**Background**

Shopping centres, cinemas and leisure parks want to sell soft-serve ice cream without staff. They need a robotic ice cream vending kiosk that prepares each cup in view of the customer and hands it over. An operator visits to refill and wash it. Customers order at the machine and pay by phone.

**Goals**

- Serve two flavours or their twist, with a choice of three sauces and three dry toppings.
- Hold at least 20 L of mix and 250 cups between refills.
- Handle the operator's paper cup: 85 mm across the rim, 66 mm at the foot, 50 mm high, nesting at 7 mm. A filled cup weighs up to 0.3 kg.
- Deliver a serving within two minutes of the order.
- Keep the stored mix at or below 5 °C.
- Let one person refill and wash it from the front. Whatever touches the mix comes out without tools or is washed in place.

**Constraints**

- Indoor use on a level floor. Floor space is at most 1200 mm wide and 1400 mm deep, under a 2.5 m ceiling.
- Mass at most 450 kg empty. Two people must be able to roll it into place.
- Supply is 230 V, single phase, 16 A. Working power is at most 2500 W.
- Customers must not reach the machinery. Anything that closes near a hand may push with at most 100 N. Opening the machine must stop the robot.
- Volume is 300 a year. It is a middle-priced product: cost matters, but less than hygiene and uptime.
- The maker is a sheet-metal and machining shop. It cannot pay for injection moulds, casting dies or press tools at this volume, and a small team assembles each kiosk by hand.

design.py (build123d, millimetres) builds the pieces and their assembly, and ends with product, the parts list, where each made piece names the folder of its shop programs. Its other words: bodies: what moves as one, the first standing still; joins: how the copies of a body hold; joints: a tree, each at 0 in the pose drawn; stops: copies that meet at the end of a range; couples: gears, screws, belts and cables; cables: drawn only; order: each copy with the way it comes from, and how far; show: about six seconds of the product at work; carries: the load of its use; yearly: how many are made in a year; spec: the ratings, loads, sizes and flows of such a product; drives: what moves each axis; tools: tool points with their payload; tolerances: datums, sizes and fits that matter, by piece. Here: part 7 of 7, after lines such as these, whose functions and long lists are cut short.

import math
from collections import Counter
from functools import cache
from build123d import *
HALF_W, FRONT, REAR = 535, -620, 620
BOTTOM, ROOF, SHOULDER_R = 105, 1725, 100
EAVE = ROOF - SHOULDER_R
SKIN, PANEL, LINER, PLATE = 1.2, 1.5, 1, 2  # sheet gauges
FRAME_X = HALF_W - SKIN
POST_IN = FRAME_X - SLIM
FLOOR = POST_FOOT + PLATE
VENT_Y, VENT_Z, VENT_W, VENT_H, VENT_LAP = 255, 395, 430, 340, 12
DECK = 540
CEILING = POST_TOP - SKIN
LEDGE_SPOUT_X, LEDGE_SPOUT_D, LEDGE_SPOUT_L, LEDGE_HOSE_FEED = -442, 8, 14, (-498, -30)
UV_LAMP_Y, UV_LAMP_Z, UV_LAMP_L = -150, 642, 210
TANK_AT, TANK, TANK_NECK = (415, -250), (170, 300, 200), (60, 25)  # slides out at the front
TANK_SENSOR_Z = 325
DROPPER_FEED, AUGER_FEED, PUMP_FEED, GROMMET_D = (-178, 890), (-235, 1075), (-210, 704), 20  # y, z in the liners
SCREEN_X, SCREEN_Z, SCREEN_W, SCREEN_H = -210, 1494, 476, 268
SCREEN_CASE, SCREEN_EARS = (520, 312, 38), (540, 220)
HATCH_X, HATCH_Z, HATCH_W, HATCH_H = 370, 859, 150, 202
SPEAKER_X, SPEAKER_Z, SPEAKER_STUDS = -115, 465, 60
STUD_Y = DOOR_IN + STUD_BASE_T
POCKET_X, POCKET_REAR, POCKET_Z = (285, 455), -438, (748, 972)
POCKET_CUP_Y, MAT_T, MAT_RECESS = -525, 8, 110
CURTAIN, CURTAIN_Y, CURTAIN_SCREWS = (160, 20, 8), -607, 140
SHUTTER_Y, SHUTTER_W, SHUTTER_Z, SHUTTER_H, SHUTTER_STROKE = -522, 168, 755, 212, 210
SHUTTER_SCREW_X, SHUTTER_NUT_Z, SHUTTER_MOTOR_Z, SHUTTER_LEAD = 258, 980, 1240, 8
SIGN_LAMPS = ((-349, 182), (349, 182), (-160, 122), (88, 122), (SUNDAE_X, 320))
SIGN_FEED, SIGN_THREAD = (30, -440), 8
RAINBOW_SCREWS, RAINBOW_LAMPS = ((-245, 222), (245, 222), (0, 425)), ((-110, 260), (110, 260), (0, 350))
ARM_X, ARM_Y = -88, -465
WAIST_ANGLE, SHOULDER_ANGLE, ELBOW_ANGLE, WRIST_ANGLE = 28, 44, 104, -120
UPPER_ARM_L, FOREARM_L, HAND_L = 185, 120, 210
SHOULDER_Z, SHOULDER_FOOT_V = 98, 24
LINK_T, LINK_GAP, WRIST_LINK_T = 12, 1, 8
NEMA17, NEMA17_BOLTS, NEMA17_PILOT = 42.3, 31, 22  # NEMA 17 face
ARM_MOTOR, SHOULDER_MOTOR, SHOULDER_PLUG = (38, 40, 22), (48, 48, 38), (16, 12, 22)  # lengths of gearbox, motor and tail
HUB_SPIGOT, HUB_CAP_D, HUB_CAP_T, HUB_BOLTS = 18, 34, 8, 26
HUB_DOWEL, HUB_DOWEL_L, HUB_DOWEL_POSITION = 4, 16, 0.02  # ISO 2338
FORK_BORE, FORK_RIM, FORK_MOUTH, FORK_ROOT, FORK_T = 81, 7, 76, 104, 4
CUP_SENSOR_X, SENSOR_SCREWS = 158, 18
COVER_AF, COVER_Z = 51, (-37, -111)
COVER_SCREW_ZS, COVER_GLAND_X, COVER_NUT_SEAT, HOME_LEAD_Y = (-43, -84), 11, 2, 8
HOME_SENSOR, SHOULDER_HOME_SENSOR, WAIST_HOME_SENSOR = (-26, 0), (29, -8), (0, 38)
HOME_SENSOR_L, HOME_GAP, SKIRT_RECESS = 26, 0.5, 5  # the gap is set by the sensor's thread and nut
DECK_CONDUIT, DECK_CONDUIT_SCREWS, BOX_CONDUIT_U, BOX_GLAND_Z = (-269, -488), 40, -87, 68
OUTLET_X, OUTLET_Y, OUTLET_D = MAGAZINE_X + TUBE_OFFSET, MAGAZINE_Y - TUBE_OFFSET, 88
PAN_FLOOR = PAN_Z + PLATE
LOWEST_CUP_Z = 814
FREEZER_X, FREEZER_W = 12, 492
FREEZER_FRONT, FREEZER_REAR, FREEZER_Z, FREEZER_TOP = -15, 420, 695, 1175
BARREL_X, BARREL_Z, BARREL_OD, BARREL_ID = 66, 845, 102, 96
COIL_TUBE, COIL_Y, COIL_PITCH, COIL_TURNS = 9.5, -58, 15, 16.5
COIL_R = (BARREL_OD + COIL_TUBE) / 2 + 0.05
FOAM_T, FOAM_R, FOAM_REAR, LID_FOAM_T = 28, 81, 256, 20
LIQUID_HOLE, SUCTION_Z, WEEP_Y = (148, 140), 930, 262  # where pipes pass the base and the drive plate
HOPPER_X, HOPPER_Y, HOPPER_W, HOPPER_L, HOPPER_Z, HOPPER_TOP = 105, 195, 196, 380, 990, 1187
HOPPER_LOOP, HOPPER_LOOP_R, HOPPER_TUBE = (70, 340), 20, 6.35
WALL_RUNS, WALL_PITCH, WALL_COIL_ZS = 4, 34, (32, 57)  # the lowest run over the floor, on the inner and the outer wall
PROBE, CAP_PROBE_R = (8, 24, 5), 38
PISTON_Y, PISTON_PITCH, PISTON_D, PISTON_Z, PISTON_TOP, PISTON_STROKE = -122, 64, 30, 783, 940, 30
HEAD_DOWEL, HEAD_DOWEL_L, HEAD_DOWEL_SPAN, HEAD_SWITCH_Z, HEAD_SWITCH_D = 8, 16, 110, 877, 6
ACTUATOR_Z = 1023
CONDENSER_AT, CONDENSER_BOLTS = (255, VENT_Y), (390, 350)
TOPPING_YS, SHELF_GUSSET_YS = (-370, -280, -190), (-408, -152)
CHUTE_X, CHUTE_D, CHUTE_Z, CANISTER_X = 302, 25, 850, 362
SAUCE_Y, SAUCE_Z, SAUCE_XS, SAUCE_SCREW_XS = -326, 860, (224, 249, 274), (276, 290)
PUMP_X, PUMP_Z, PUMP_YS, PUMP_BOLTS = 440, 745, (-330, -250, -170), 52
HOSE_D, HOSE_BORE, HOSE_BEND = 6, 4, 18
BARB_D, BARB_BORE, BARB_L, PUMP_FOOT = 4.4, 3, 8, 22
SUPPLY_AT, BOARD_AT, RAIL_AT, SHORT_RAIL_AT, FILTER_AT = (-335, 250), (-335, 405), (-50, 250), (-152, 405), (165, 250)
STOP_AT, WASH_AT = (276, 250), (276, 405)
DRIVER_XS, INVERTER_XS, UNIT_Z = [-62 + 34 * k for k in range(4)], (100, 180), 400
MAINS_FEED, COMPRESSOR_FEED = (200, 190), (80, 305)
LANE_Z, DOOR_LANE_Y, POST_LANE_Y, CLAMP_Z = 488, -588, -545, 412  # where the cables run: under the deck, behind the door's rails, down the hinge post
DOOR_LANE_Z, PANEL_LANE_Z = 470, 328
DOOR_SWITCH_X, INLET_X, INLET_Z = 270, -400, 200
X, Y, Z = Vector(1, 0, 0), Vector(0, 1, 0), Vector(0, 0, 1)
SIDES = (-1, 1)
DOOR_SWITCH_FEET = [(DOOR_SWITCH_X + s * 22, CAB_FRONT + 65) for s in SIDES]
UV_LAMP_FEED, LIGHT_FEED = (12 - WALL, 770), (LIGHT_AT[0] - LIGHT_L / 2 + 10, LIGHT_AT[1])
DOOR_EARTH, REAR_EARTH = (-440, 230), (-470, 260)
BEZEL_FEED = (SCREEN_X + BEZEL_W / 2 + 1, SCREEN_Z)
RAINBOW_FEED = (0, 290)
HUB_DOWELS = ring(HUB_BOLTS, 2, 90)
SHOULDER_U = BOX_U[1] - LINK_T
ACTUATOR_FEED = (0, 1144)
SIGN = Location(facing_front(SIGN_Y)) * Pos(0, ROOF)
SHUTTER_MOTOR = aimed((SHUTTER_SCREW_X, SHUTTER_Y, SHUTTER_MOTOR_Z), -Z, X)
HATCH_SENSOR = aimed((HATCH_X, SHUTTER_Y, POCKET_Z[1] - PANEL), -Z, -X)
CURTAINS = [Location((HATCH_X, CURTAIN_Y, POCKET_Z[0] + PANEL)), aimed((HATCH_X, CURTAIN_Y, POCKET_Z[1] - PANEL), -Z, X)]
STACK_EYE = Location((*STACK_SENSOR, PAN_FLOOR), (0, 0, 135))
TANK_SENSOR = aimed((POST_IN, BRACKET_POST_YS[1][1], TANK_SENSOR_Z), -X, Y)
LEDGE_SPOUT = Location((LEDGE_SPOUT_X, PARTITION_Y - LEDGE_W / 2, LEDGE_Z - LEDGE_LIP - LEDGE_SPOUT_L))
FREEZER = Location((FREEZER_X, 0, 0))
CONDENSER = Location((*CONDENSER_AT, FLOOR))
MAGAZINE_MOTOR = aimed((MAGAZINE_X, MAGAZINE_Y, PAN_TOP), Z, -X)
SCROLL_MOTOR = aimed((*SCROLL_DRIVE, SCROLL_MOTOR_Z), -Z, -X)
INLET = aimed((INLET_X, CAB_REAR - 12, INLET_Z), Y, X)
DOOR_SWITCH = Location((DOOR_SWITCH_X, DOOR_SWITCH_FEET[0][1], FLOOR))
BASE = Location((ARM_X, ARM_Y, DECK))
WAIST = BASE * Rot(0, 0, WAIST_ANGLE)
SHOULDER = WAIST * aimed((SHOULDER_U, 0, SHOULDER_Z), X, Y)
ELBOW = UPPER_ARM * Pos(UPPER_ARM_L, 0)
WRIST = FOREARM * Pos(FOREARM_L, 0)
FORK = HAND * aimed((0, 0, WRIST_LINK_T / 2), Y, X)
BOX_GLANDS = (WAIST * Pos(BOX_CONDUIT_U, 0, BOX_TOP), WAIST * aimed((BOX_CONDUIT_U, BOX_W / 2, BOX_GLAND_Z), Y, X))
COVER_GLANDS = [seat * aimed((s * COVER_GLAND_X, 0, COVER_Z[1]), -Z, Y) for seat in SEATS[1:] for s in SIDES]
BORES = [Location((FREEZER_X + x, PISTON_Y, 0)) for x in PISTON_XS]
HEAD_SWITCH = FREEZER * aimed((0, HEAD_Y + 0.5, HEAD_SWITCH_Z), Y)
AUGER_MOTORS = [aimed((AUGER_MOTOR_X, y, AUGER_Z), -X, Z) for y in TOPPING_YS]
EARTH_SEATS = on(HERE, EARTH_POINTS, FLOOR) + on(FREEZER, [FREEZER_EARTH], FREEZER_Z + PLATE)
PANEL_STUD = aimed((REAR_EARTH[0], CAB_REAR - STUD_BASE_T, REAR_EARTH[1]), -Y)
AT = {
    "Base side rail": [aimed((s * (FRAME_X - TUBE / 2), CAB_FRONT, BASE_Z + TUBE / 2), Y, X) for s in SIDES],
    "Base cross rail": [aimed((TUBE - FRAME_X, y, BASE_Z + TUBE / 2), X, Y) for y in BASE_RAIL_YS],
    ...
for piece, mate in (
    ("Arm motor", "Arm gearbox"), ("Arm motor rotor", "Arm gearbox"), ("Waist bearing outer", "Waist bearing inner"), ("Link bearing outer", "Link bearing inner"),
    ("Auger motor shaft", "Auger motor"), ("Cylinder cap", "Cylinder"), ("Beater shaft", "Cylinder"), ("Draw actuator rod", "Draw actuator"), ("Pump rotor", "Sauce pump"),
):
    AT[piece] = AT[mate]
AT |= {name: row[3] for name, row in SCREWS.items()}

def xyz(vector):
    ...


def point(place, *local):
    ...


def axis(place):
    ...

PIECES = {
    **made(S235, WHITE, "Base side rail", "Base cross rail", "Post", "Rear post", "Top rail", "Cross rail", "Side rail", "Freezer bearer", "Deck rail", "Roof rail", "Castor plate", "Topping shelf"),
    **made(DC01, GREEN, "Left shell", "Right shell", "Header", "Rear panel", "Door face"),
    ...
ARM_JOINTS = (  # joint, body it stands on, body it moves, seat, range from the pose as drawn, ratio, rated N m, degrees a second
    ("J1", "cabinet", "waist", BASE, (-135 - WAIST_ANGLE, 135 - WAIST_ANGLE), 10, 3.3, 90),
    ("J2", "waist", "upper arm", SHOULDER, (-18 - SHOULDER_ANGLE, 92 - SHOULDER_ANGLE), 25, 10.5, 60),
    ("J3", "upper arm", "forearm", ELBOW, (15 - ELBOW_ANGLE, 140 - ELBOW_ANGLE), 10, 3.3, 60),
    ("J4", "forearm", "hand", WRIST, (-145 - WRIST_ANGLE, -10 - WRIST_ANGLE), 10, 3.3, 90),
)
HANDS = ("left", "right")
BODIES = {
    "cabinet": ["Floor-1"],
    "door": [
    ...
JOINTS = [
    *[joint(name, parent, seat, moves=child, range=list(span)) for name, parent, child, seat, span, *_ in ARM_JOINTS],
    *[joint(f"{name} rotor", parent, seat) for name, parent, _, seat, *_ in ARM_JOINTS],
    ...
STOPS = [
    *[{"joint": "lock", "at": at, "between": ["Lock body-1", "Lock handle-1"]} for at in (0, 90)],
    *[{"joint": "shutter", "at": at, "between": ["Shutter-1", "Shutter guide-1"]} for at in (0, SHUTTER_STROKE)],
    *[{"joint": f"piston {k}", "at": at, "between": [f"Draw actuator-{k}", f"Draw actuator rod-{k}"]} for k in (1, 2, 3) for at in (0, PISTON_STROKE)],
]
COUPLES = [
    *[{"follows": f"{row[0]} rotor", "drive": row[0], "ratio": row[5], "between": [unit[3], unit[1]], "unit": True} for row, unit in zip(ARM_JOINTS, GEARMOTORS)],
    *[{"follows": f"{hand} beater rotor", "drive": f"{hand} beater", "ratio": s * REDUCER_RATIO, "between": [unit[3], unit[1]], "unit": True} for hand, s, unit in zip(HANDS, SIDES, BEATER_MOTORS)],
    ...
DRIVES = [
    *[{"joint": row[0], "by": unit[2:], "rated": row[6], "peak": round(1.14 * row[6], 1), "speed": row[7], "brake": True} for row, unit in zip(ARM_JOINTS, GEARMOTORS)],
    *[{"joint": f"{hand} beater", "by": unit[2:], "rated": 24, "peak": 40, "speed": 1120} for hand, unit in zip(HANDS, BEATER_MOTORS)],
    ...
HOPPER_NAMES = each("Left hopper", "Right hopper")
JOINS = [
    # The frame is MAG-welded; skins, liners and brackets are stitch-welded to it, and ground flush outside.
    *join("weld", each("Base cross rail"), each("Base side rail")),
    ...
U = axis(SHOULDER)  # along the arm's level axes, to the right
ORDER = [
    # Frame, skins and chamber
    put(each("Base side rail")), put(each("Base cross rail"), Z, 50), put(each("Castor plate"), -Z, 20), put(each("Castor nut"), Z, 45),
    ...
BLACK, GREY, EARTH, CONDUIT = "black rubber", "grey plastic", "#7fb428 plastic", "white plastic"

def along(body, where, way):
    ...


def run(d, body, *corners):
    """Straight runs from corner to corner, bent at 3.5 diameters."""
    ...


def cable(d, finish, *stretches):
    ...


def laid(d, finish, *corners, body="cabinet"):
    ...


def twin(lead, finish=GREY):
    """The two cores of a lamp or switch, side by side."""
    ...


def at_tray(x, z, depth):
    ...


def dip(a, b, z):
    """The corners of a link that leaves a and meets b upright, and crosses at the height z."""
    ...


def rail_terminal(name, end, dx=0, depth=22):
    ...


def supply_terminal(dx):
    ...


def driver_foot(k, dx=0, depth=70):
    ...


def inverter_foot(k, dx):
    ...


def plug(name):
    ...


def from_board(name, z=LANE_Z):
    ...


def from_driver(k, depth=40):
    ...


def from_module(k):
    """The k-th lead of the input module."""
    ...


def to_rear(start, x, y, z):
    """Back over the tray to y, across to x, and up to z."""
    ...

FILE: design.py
def over_hinge(d, finish, k, start, *end):
    """A cable that crosses to the door in a loop that hangs between two clamps, the k-th of the bundle."""
    x, low = 8.5 - POST_IN + 3.5 * k, CLAMP_Z - 90
    before = run(d, "cabinet", *start, (x, start[-1].Y, DOOR_LANE_Z), (x, POST_LANE_Y, DOOR_LANE_Z), (x, POST_LANE_Y, low))
    after = run(d, "door", (x, DOOR_LANE_Y, low), (x, DOOR_LANE_Y, end[0][2]), *end)
    r = (POST_LANE_Y - DOOR_LANE_Y) / 2
    return cable(d, finish, before, along("cabinet", (x, POST_LANE_Y - r, low - r), -Y), after)


def gland(body, place, height, way):
    """The mouth of a gland, passed outward (way = 1) or inward."""
    return along(body, point(place, 0, 0, height), axis(place) * way)


LUGS = [point(at, 0, 4.5, 2) for at in EARTH_SEATS]
MAINS = [
    laid(9, BLACK, point(INLET, 0, 0, -25), (INLET_X, -250, INLET_Z), (MAINS_FEED[0], -250, MAINS_FEED[1]), at_tray(*MAINS_FEED, 34), at_tray(MAINS_FEED[0], FILTER_AT[1] - 13, 34)),
    laid(9, BLACK, *dip(at_tray(FILTER_AT[0] - 25, FILTER_AT[1] - 13, 34), rail_terminal("Breaker", -1), 170)),
    laid(9, BLACK, *dip(rail_terminal("Breaker", 1), rail_terminal("Terminal row", 1, -20), 326)),
    laid(7, BLACK, *dip(rail_terminal("Terminal row", -1, -20), supply_terminal(90), 170)),
    laid(7, BLACK, *dip(rail_terminal("Terminal row", -1, -4), rail_terminal("Contactor", -1, -10), 182)),
    *[laid(7, BLACK, *dip(rail_terminal("Terminal row", 1, 12 * k), inverter_foot(k, -22), 312 + 8 * k)) for k in range(2)],
    *[
        laid(7, BLACK, at_tray(x, UNIT_Z + 60, 70), at_tray(x, LANE_Z, 70), (box.X, box.Y, LANE_Z), box)
        for x, box in zip(INVERTER_XS, [point(at, 0, 92, -205) for at in AT["Beater rotor"]])
    ],
    laid(7, BLACK, rail_terminal("Contactor", 1, 10, 50), at_tray(-61, 318, 50), at_tray(45, 318, 50), at_tray(*COMPRESSOR_FEED, 50), (COMPRESSOR_FEED[0], CONDENSER_AT[1] - 30, COMPRESSOR_FEED[1])),
    laid(6, BLACK, *[point(CONDENSER, x, y, 160) for x, y in ((-175, 30), (-175, 135), (85, 135), (85, 38))]),
    laid(4, EARTH, *dip(rail_terminal("Terminal row", -1, 20), LUGS[0], 180)),
    cable(4, EARTH, along("cabinet", LUGS[1], Z), along("cabinet", (-455, -540, 290), -Y), along("door", (DOOR_EARTH[0], STUD_Y + 1, DOOR_EARTH[1] + 5), -Z - Y * 0.6)),
    cable(4, EARTH, along("cabinet", LUGS[2], Z), along("cabinet", (REAR_EARTH[0], 560, 340), Y), along("cabinet", PANEL_STUD.position + (0, -1, 5), Y * 0.6 - Z)),
    laid(4, EARTH, LUGS[3], LUGS[3] + Z * 60, (LUGS[4].X, 295, 400), (LUGS[4].X, 295, FREEZER_Z + 30), LUGS[4] + Z * 26, LUGS[4]),
]

DOOR_SWITCH_LEAD = [point(DOOR_SWITCH, 0, 12, 4), point(DOOR_SWITCH, 0, 40, 4), (-20, DOOR_SWITCH_FEET[0][1] + 40, FLOOR + 4), at_tray(-20, FLOOR + 4, 80), at_tray(-108, FLOOR + 4, 80)]
PANEL_WIRING = [
    laid(5, GREY, supply_terminal(-90), supply_terminal(-90) - Z * 25, supply_terminal(-90) - Z * 25 - Y * 45, plug("supply") - Y * 59, plug("supply")),
    laid(4, GREY, *dip(supply_terminal(45), rail_terminal("Router", -1), 186)),
    laid(6, GREY, supply_terminal(60), supply_terminal(60) - Z * 27, at_tray(-195, 177, 40), at_tray(-195, 325, 40), rail_terminal("Fuse row", -1, -12, 40) - Z * 45, rail_terminal("Fuse row", -1, -12, 40)),
    laid(6, GREY, *dip(rail_terminal("Fuse row", -1, -2, 30), rail_terminal("Safety relay", 1, 0, 22), 335)),
    laid(5, GREY, *dip(rail_terminal("Fuse row", 1, 10, 12), rail_terminal("Freezer relay", 1, 0, 45), 474)),
    laid(4, GREY, *dip(rail_terminal("Fuse row", -1, 8, 14), rail_terminal("Input module", -1, -8, 14), 340)),
    laid(5, GREY, *dip(rail_terminal("Freezer relay", -1, 0, 40), driver_foot(0, 5), 332)),
    laid(5, GREY, *dip(rail_terminal("Safety relay", 1, 0, 70), driver_foot(3, 5), 322)),
    laid(5, GREY, *from_board("stop loop", 325), rail_terminal("Safety relay", 1, 0, 45) + Z * 25, rail_terminal("Safety relay", 1, 0, 45)),
    laid(4, GREY, *from_board("bus", 332), rail_terminal("Input module", -1, 0, 34) - Z * 28, rail_terminal("Input module", -1, 0, 34)),
    laid(4, GREY, *dip(rail_terminal("Input module", -1, 10, 34), driver_foot(0, -9), 338)),
    laid(4, GREY, *from_board("contactor", 316), rail_terminal("Contactor", 1, -12, 30) + Z * 26, rail_terminal("Contactor", 1, -12, 30)),
    *[laid(5, GREY, *dip(driver_foot(k, -2, 67 + 6 * (k % 2)), driver_foot(k + 1, 2, 67 + 6 * (k % 2)), 340)) for k in range(len(DRIVER_XS) - 1)],
    laid(4, GREY, *dip(driver_foot(-1, 9), inverter_foot(0, 0), 332)),
    laid(4, GREY, *dip(inverter_foot(0, 24), inverter_foot(1, 0), 332)),
    laid(4, GREY, *dip(rail_terminal("Freezer relay", -1, 6, 86), inverter_foot(0, 12), 322)),
    laid(4, GREY, *dip(rail_terminal("Freezer relay", -1, -6, 60), rail_terminal("Safety relay", 1, -6, 90), PANEL_LANE_Z)),
    laid(4, GREY, *dip(at_tray(STOP_AT[0] + 20, STOP_AT[1] + 34, 26), rail_terminal("Safety relay", 1, -6, 60), PANEL_LANE_Z)),
    laid(4, GREY, *dip(at_tray(WASH_AT[0] - 20, WASH_AT[1] - 34, 16), rail_terminal("Freezer relay", -1, 6, 16), PANEL_LANE_Z)),
    laid(4, GREY, *DOOR_SWITCH_LEAD, rail_terminal("Safety relay", -1, 0, 80)),
]

CAVITY_X = FRAME_X - 8  # between liner and skin


def through_liner(name, side, feed, dy=0):
    """From the board, up behind a liner, to the hole at feed."""
    return to_rear(from_board(name), side * CAVITY_X, feed[0] + dy, feed[1])


MOTOR_ENDS = [point(at, 95, 0, -16) for at in (SCROLL_MOTOR, MAGAZINE_MOTOR, *AUGER_MOTORS)]
SIGN_TAPS = [[point(SIGN, x, z + dz, out) for dz, out in ((-3, 2.5), (-16, 2.5), (-16, -16))] for x, z in SIGN_LAMPS]

HOPPER_VALVE = AT["Refrigerant valve"][2]
UV_LAMP_LEAD = [Vector(UV_LAMP_FEED[0], y, z) for y, z in ((0, UV_LAMP_FEED[1]), (0, UV_LAMP_Z), (UV_LAMP_Y + UV_LAMP_L / 2, UV_LAMP_Z))]  # sleeved in the corner
CHAMBER_WIRING = [
    laid(4, GREY, *through_liner("scroll", -1, DROPPER_FEED, -3), (-482, DROPPER_FEED[0] - 3, DROPPER_FEED[1]), MOTOR_ENDS[0] - X * 15, MOTOR_ENDS[0]),
    laid(4, GREY, *through_liner("magazine", -1, DROPPER_FEED, 3), (-482, DROPPER_FEED[0] + 3, DROPPER_FEED[1]), MOTOR_ENDS[1] - X * 20, MOTOR_ENDS[1]),
    *[
        laid(4, GREY, *through_liner(f"auger {k + 1}", 1, AUGER_FEED, 4.2 * (k - 1)), (490, AUGER_FEED[0] + 4.2 * (k - 1), AUGER_FEED[1]), (end.X, end.Y, AUGER_FEED[1]), end)
        for k, end in enumerate(MOTOR_ENDS[2:])
    ],
    *[
        laid(4, GREY, *through_liner(f"pump {k + 1}", 1, PUMP_FEED, 4.2 * (k - 1)), (485, PUMP_FEED[0] + 4.2 * (k - 1), PUMP_FEED[1]), (485, y, PUMP_FEED[1]), (485, y, PUMP_Z - 16))
        for k, y in enumerate(PUMP_YS)
    ],
    laid(4, BLACK, *to_rear(from_board("UV lamp"), UV_LAMP_FEED[0], 80, UV_LAMP_FEED[1]), *UV_LAMP_LEAD),
    laid(10, BLACK, UV_LAMP_LEAD[0] - Z * 20, UV_LAMP_LEAD[1] + Z * 12),
    laid(4, GREY, *to_rear(from_board("chamber light"), -480, 470, EAVE + 15), (*LIGHT_FEED, EAVE + 15), (*LIGHT_FEED, CEILING - 3)),
    *twin(laid(2.5, CONDUIT, *to_rear(from_board("roof sign"), -470, 480, EAVE + 30), (*SIGN_FEED, EAVE + 30), (*SIGN_FEED, ROOF + 15), (SIGN_FEED[0], SIGN_TAPS[4][2].Y, ROOF + 15), *SIGN_TAPS[4][::-1]), CONDUIT),
    *[core for a, b in ((4, 2), (2, 0), (4, 3), (3, 1)) for core in twin(laid(2.5, CONDUIT, *SIGN_TAPS[a], *SIGN_TAPS[b][::-1]), CONDUIT)],
    *[
        laid(4, GREY, *to_rear(from_board(f"{hand} valve"), at.position.X + s * 57, 315, FREEZER_Z + 50), point(at, s * 57, 0, 48), point(at, s * 17, 0, 48))
        for hand, s, at in zip(HANDS, SIDES, AT["Refrigerant valve"])
    ],
    laid(4, GREY, *to_rear(from_board("hopper valve"), HOPPER_VALVE.position.X, 295, HOPPER_VALVE.position.Z + 33), point(HOPPER_VALVE, 0, 17, 33)),
    *[laid(3, GREY, *to_rear(from_board(f"{hand} probe"), at.position.X, 500, at.position.Z), point(at, 0, 0, PROBE[2])) for hand, at in zip(HANDS, AT["Hopper probe"])],
    *[laid(3, GREY, *to_rear(from_module(k), at.position.X, 480, SUCTION_Z), point(at, 0, 0, SUCTION_Z - HOPPER_Z), point(at, 0, 0, -FOAM_T - 6)) for k, at in enumerate(AT["Level probe"])],
    *[
        laid(3, GREY, *to_rear(from_module(k + 2), FREEZER_X + s * 200, 480, at.position.Z), (FREEZER_X + s * 200, WEEP_Y, at.position.Z), (at.position.X, WEEP_Y, at.position.Z), point(at, 0, 0, PROBE[2]))
        for k, (s, at) in enumerate(zip(SIDES, AT["Cylinder probe"]))
    ],
    laid(3, GREY, *to_rear(from_module(4), POST_IN - 6, TANK_SENSOR.position.Y, TANK_SENSOR_Z + 15)),
    *twin(laid(
        3, GREY, *to_rear([rail_terminal("Freezer relay", 1, 0, 20), rail_terminal("Freezer relay", 1, 0, 20) + Z * (LANE_Z - UNIT_Z - 55)], FREEZER_X, 470, SUCTION_Z),
        (FREEZER_X, WEEP_Y, SUCTION_Z), (FREEZER_X, WEEP_Y, HEAD_SWITCH_Z), point(HEAD_SWITCH, 0, 0, 25),
    )),
    laid(
        2.5, BLACK, *to_rear(from_board("stack sensor"), -CAVITY_X, DROPPER_FEED[0], DROPPER_FEED[1] + 3), (-478, DROPPER_FEED[0], DROPPER_FEED[1] + 3), (-478, -225, PAN_FLOOR + 5), (-478, -294, PAN_FLOOR + 5),
        (-248, -294, PAN_FLOOR + 5), point(STACK_EYE, -28, 0, 5), point(STACK_EYE, -7, 0, 5),
    ),
    *[
        laid(5, GREY, *from_driver(k), (FREEZER_X, 490, LANE_Z), (FREEZER_X, 490, z), (FREEZER_X, -50, z), point(at, 0, 0, z), point(at, 0, 0, ACTUATOR_Z + 66))
        for k, (at, z) in enumerate(zip(BORES, (ACTUATOR_FEED[1] - 6, ACTUATOR_FEED[1], ACTUATOR_FEED[1] + 6)))
    ],
]

COMPUTER = Vector(SCREEN_X, STUD_Y + SCREEN_CASE[2] + 16, SCREEN_Z)
SENSOR_LEAD = (HATCH_X + 25, SHUTTER_Y)
RAINBOW_Y = FRONT - 2.5

DOOR_WIRING = [
    over_hinge(5, GREY, 0, from_board("computer", DOOR_LANE_Z), (-420, COMPUTER.Y, SCREEN_Z - 100), (-330, COMPUTER.Y, SCREEN_Z), COMPUTER - X * 70),
    over_hinge(5, "blue plastic", 1, [rail_terminal("Router", 1, 0, 50), at_tray(-138, 325, 50), at_tray(-230, 325, 110), at_tray(-230, DOOR_LANE_Z, 110)], (-410, COMPUTER.Y, SCREEN_Z - 115), (-320, COMPUTER.Y, SCREEN_Z - 20), COMPUTER - X * 70 - Z * 20),
    over_hinge(5, GREY, 2, [at_tray(DRIVER_XS[3], UNIT_Z + 50, 58), at_tray(DRIVER_XS[3], DOOR_LANE_Z, 58)], (SHUTTER_SCREW_X, DOOR_LANE_Y, 1322), (SHUTTER_SCREW_X, SHUTTER_Y, 1322), point(SHUTTER_MOTOR, 0, 0, -58)),
    over_hinge(2.5, GREY, 3, from_board("hatch sensor", DOOR_LANE_Z), (SENSOR_LEAD[0], DOOR_LANE_Y, 1312), (*SENSOR_LEAD, 1312), (*SENSOR_LEAD, POCKET_Z[1] - 7), point(HATCH_SENSOR, -7, 0, 5.5)),
    *twin(over_hinge(2.5, GREY, 4, from_board("bezel light", DOOR_LANE_Z), (BEZEL_FEED[0], DOOR_LANE_Y, 1304), (BEZEL_FEED[0], DOOR_LANE_Y, BEZEL_FEED[1]), (BEZEL_FEED[0], FRONT, BEZEL_FEED[1]))),
    *twin(over_hinge(2.5, GREY, 5, from_board("rainbow", DOOR_LANE_Z), (0, DOOR_LANE_Y, 440), (0, DOOR_LANE_Y, RAINBOW_FEED[1]), (0, RAINBOW_Y - 3, RAINBOW_FEED[1]), (0, RAINBOW_Y, RAINBOW_LAMPS[2][1] - 9))),
    over_hinge(
        3, BLACK, 6, [rail_terminal("Safety relay", 1, 6, 88), at_tray(-102, 340, 88), at_tray(-218, 340, 88), at_tray(-218, DOOR_LANE_Z, 88)],
        (HATCH_X, DOOR_LANE_Y, 1285), (HATCH_X, DOOR_LANE_Y, 1020), (HATCH_X, CURTAIN_Y, 1000), CURTAINS[1].position,
    ),
    laid(3, BLACK, *[(x, CURTAIN_Y + dy, z) for x, dy, z in ((HATCH_X + 1.5, 0, POCKET_Z[1] - PANEL), (HATCH_X + 1.5, 0, 988), (495, 0, 988), (495, 0, 732), (HATCH_X, 0, 732), (HATCH_X, 0, POCKET_Z[0] + PANEL))], body="door"),
    *[core for s, (x, z) in zip(SIDES, RAINBOW_LAMPS) for core in twin(laid(2.5, GREY, (s * 35, RAINBOW_Y, RAINBOW_LAMPS[2][1]), (x, RAINBOW_Y, RAINBOW_LAMPS[2][1]), (x, RAINBOW_Y, z + 9), body="door"))],
    laid(4, BLACK, COMPUTER + X * 70, COMPUTER + X * 140, COMPUTER + X * 140 - Y * 16, body="door"),
    laid(2.5, BLACK, COMPUTER - Z * 42, COMPUTER - Z * 170, (-481, DOOR_LANE_Y, 1296), (-481, DOOR_LANE_Y, SPEAKER_Z), (SPEAKER_X - 16, STUD_Y + 20, SPEAKER_Z), body="door"),
]

# The arm's leads run in four white conduits: deck to waist, waist to elbow, elbow to wrist, wrist to fork.
# The first slides in the deck's gland, and a loop under the deck pays out the 150 that the waist's range asks for.
ARCH_R, ARCH_LEAN = 58, 16
SLACK_Z, BUS_D = 290, 6
WAIST_SOCKETS = [point(BASE, s * COVER_GLAND_X, 0, 3 - sum(ARM_MOTOR)) for s in SIDES]


def loop(d, first, second, *corners):
    """A free loop whose halves go with two bodies."""
    points = run(d, first, *corners)
    return [[first if k < len(points) / 2 else second, *p[1:]] for k, p in enumerate(points)]


def deck_arch():
    foot, mouth = Vector(*DECK_CONDUIT, DECK + 41), point(BOX_GLANDS[0], 0, 0, 32)
    across = Vector(mouth.X - foot.X, mouth.Y - foot.Y).normalized()
    spokes = [across * math.cos(math.radians(a)) + Z * math.sin(math.radians(a)) for a in (180, 150, 120, 90, 65, 40, ARCH_LEAN)]
    centre, side = mouth - spokes[-1] * ARCH_R, Z.cross(across)
    slack = run(18, "cabinet", WAIST_SOCKETS[0] - Z * 25, (ARM_X - COVER_GLAND_X, ARM_Y, SLACK_Z), (foot.X, foot.Y, SLACK_Z), foot)
    return slack + [along("waist" if k > 2 else "cabinet", centre + spoke * ARCH_R, side.cross(spoke))[0] for k, spoke in enumerate(spokes)]


MOUTHS = [point(at, 0, 0, 12) for at in (BOX_GLANDS[1], *COVER_GLANDS)]
LOOPS = (
    deck_arch(),
    loop(11, "waist", "upper arm", MOUTHS[0], MOUTHS[0] + axis(BOX_GLANDS[1]) * 24, (-285, -420, 695), MOUTHS[1] - U * 14, MOUTHS[1]),
    loop(14, "upper arm", "forearm", MOUTHS[2], MOUTHS[2] - U * 56, MOUTHS[3] - U * 69, MOUTHS[3]),
    loop(7, "forearm", "hand", MOUTHS[4], MOUTHS[4] - U * 25, point(FORK, 55, 165, 0), point(FORK, CUP_SENSOR_X, 13, -4.5)),
)


def socket(body, k, way):
    """The motor's socket behind the k-th gland of the covers, left (way = 1) or entered."""
    return gland(body, COVER_GLANDS[k], COVER_Z[1] + sum(ARM_MOTOR) - 3, way)


def home_lead(body, seat):
    x, y, end = -NEMA17 / 2 - 1.3, HOME_LEAD_Y, -sum(ARM_MOTOR)
    return laid(2, BLACK, *[point(seat, *p) for p in ((*HOME_SENSOR, -13.5), (*HOME_SENSOR, -19), (x, y, -30), (x, y, end - 3), (x + 18, y, end - 3), (x + 22, y, end))], body=body)


BUS_START, PLUG_HALF = rail_terminal("Safety relay", -1, 6, 60), SHOULDER_PLUG[1] / 2
ARM_WIRING = [
    *[cable(d, CONDUIT, loop) for d, loop in zip((18, 11, 11, 7), LOOPS)],
    laid(BUS_D, GREY, BUS_START, (BUS_START.X, BUS_START.Y, FLOOR + 4), (WAIST_SOCKETS[1].X, ARM_Y, FLOOR + 4), WAIST_SOCKETS[1]),
    cable(BUS_D, GREY, along("cabinet", WAIST_SOCKETS[0], -Z), LOOPS[0], run(BUS_D, "waist", point(BOX_GLANDS[0], 0, 0, -6), point(WAIST, BOX_CONDUIT_U, 0, SHOULDER_Z + PLUG_HALF))),
    cable(BUS_D, GREY, run(BUS_D, "waist", *[point(WAIST, BOX_CONDUIT_U, 0, z) for z in (SHOULDER_Z - PLUG_HALF, BOX_GLAND_Z)], point(BOX_GLANDS[1], 0, 0, 4)), LOOPS[1], socket("upper arm", 0, -1)),
    cable(BUS_D, GREY, socket("upper arm", 1, 1), LOOPS[2], socket("forearm", 2, -1)),
    cable(3, BLACK, socket("forearm", 3, 1), LOOPS[3]),
    laid(2, BLACK, point(AT["Home sensor"][0], 0, 0, -HOME_SENSOR_L), point(BASE, *WAIST_HOME_SENSOR, -90), point(BASE, 0, NEMA17 / 2, -90)),
    laid(2, BLACK, *[point(SHOULDER, x, SHOULDER_HOME_SENSOR[1], z) for x, z in ((SHOULDER_HOME_SENSOR[0], -13.5), (SHOULDER_HOME_SENSOR[0], -120), (NEMA17 / 2, -120))], body="waist"),
    home_lead("upper arm", ELBOW),
    home_lead("forearm", WRIST),
]


LIQUID, SUCTION, PIPE_Z, PIPE_Y = 6.4, 9.5, 503, 440  # diameters; the pipes cross under the beater motors, and fall behind them


def to_compressor(start, dx, dy):
    inlet = point(CONDENSER, dx - 75, dy, 226)
    return [start, (start.X, PIPE_Y, start.Z), (start.X, PIPE_Y, PIPE_Z + 7), (inlet.X, inlet.Y, PIPE_Z + 7), inlet]


def cylinder_lines(k, s):
    """Liquid to the valve, on to the cylinder's coil, and back to the compressor. The beater's current, which tells the hardness, works the valve."""
    valve, middle, r = AT["Refrigerant valve"][k], FREEZER_X + s * 14, COIL_R
    low_y, high_y = (COIL_Y, COIL_Y + COIL_PITCH * COIL_TURNS)[::-s]
    x, out, riser = FREEZER_X + s * BARREL_X, point(CONDENSER, 177, 45 - 10 * s, 310), point(valve, s * 48, 0, 15)
    return [
        laid(LIQUID, "copper", out, (out.X, out.Y, PIPE_Z), (riser.X, out.Y, PIPE_Z), (riser.X, out.Y, riser.Z), riser, point(valve, s * 14, 0, 15)),
        laid(LIQUID, "copper", point(valve, -s * 14, 0, 15), (middle, riser.Y, riser.Z), (middle, riser.Y, BARREL_Z - r), (middle, low_y, BARREL_Z - r), (x, low_y, BARREL_Z - r)),
        laid(SUCTION, "copper", (x, high_y, BARREL_Z + r), (middle, high_y, BARREL_Z + r), (middle, 236, BARREL_Z + r), *to_compressor(Vector(middle, 236, SUCTION_Z), 12 * s, 0)),
    ]


def hopper_lines():
    """The hoppers' six coils in series, behind a valve of their own, which the probes work to keep the mix at 2 to 4 C."""
    end, rise = HOPPER_LOOP[1] / 2, (WALL_RUNS - 1) * WALL_PITCH
    left, right = ([point(coil, s * HOPPER_LOOP[0], end, 0) for s in SIDES] for coil in AT["Hopper coil"])
    low, high = ([point(coil, 0, end, z) for coil in AT["Wall coil"]] for z in (0, rise))
    out, foot, riser = point(CONDENSER, 177, LIQUID_HOLE[1] - VENT_Y, 310), point(FREEZER, *LIQUID_HOLE, FREEZER_Z + PLATE + 15), point(HOPPER_VALVE, 40, 0, 15)
    links = ((low[3], right[1], 46), (right[0], low[2], 46), (high[2], low[1], 56), (high[1], left[1], 46), (left[0], low[0], 46))
    lines = (
        [out, (out.X, out.Y, PIPE_Z), (foot.X, foot.Y, PIPE_Z), foot, point(HOPPER_VALVE, -14, 0, 15)],
        [point(HOPPER_VALVE, 14, 0, 15), riser, (riser.X, riser.Y, SUCTION_Z), (riser.X, PIPE_Y, SUCTION_Z), (high[3].X, PIPE_Y, high[3].Z), high[3]],
        *[[a, a + Y * back, b + Y * back, b] for a, b, back in links],
        to_compressor(high[0], 0, 30),
    )
    return [laid(LIQUID, "copper", *line) for line in lines]


def weep_hose(s, nipple):
    """Downhill from a cylinder's weep hole into the waste tank."""
    start, (x, y) = point(nipple, 0, 0, 4 + BARB_L), (TANK_AT[0] + s * 13, TANK_AT[1] - 14)
    return laid(HOSE_D, "clear", start, (start.X, start.Y, 600), (start.X + 200, 40, 478), (x, y, 430), (x, y, FLOOR + TANK[2] + 10))


def ledge_hose():
    """From the gutter, through the deck's corner, and downhill behind the electrical tray into the waste tank."""
    start, (x, y), (tx, ty) = LEDGE_SPOUT.position, LEDGE_HOSE_FEED, (TANK_AT[0], TANK_AT[1] + 21)
    return laid(LEDGE_SPOUT_D + 2, "white plastic", start, start - Z * 24, (x, y, DECK + 22), (x, y, 470), (x + 90, y - 40, 464), (tx, ty, 435), (tx, ty, FLOOR + TANK[2] + 10))


# Each pipe ends on the condensing unit, whose receiver and suction header are left undrawn, as are the foam sleeves on the cold pipes
PIPES = [
    laid(LIQUID, "copper", *dip(point(CONDENSER, -75, -45, 226), point(CONDENSER, 177, -60, 310), 495)),
    *[line for k, s in enumerate(SIDES) for line in cylinder_lines(k, s)],
    *hopper_lines(),
    *[weep_hose(s, nipple) for s, nipple in zip(SIDES, AT["Weep nipple"])],
    ledge_hose(),
]
CABLES = MAINS + PANEL_WIRING + CHAMBER_WIRING + DOOR_WIRING + ARM_WIRING + PIPES



def cup_at(x, y, z):
    """The arm's joint values that hold the fork level, with its middle at x, y and its top at z."""
    offset = SHOULDER_U + 3 * (LINK_T + LINK_GAP) + WRIST_LINK_T / 2
    r = math.hypot(x - ARM_X, y - ARM_Y)
    waist = math.degrees(math.atan2(y - ARM_Y, x - ARM_X) + math.asin(offset / r)) - 90
    v, h = math.sqrt(r * r - offset * offset) - HAND_L, z - FORK_T - DECK - SHOULDER_Z
    elbow = math.acos((v * v + h * h - UPPER_ARM_L**2 - FOREARM_L**2) / (2 * UPPER_ARM_L * FOREARM_L))
    shoulder = math.degrees(math.atan2(h, v) - math.atan2(FOREARM_L * math.sin(elbow), UPPER_ARM_L + FOREARM_L * math.cos(elbow)))
    elbow = math.degrees(elbow)
    values = (waist - WAIST_ANGLE, shoulder - SHOULDER_ANGLE, elbow - ELBOW_ANGLE, -shoulder - elbow - WRIST_ANGLE)
    return {row[0]: round(value, 1) for row, value in zip(ARM_JOINTS, values)}


FLOWS = [  # from each air tube, through its cylinder, to its own nozzle and to the twist's
    {"of": "ice cream mix", "in": xyz(point(AT["Air tube"][k], 0, 0, -10)), "out": xyz(point(AT["Nozzle"][n], 0, 0, -5)), "open": {f"piston {n + 1}": PISTON_STROKE}, "shut": {f"piston {n + 1}": 0}, "bore": 8}
    for k, n in ((0, 0), (0, 1), (1, 1), (1, 2))
]
CATCH_Z, CARRY_Z, FILL_Z, HATCH_PASS_Z = LOWEST_CUP_Z - 20, 745, 705, 815
LET_GO_Z = 778  # here the fork's mouth is 4 wider than the standing cup
BEFORE_HATCH = (215, -541)  # on the fork's own line out of the pocket
SHOW = [
    {"light": True, "seconds": 0.2},
    {"move": cup_at(FREEZER_X - 240, -180, CARRY_Z), "seconds": 0.7},
    {"move": cup_at(OUTLET_X, OUTLET_Y, CATCH_Z), "seconds": 0.7},
    {"move": {"scroll drive": 360}, "seconds": 0.4},
    {"move": cup_at(FREEZER_X - 200, -160, CARRY_Z), "seconds": 0.4},
    {"move": cup_at(FREEZER_X, PISTON_Y, CARRY_Z), "seconds": 0.6},
    {"move": {"piston 2": PISTON_STROKE, "left beater": 360, "right beater": 360}, "seconds": 0.4},
    {"move": {**cup_at(FREEZER_X, PISTON_Y, FILL_Z), "left beater": 1080, "right beater": 1080}, "seconds": 0.7},
    {"move": {"piston 2": 0}, "seconds": 0.3},
    {"move": cup_at(SAUCE_XS[1], SAUCE_Y + 12, FILL_Z), "seconds": 0.7},
    {"move": {"pump 2": 180}, "seconds": 0.3},
    {"move": cup_at(CHUTE_X, TOPPING_YS[1], CARRY_Z), "seconds": 0.4},
    {"move": {"auger 2": -120}, "seconds": 0.3},
    {"move": cup_at(BEFORE_HATCH[0] + 10, -390, CARRY_Z), "seconds": 0.5},
    {"move": {**cup_at(*BEFORE_HATCH, HATCH_PASS_Z), "shutter": SHUTTER_STROKE}, "seconds": 0.8},
    {"move": cup_at(HATCH_X, POCKET_CUP_Y, HATCH_PASS_Z), "seconds": 0.5},
    {"move": cup_at(HATCH_X, POCKET_CUP_Y, LET_GO_Z), "seconds": 0.3},
    {"move": cup_at(*BEFORE_HATCH, LET_GO_Z), "seconds": 0.5},
    {"move": {**cup_at(FREEZER_X, -160, CARRY_Z), "shutter": 0}, "seconds": 0.9},
]


def dowel_holes(face, z):
    """Both dowels must enter at once, so their holes are placed closely from the seating face and the spigot."""
    return {
        "general": "ISO 2768-mK",
        "datums": [[HUB_BOLTS / 2, 0, face], [HUB_SPIGOT / 2, 0, face / 2]],
        "features": [{"at": [round(x), round(y), z], "size": "H7", "position": HUB_DOWEL_POSITION} for x, y in HUB_DOWELS],
    }


TOLERANCES = {
    "Joint hub": dowel_holes(LINK_T, LINK_T + 2),
    "Upper arm": dowel_holes(LINK_T, LINK_T / 2),
    "Forearm": dowel_holes(LINK_T, LINK_T / 2),
    "Wrist link": dowel_holes(WRIST_LINK_T, WRIST_LINK_T / 2),
}

product = {
    "name": "Robotic soft-serve ice cream vending kiosk",
    "yearly": 300,
    "pieces": PIECES,
    "bodies": BODIES,
    "joins": JOINS,
    "joints": JOINTS,
    "stops": STOPS,
    "couples": COUPLES,
    "drives": DRIVES,
    "tools": [{"on": "Fork-1", "at": xyz(point(FORK, HAND_L, 0, FORK_T)), "payload_kg": 0.3}],
    "carries": [{"on": HOPPER_NAMES, "newtons": 260}],
    "cables": CABLES,
    "order": ORDER,
    "show": SHOW,
    "tolerances": TOLERANCES,
    "spec": {"size": [1070, 1240, 2170], "grams": 350000, "volts": 230, "watts": 2500, "flows": FLOWS},
}
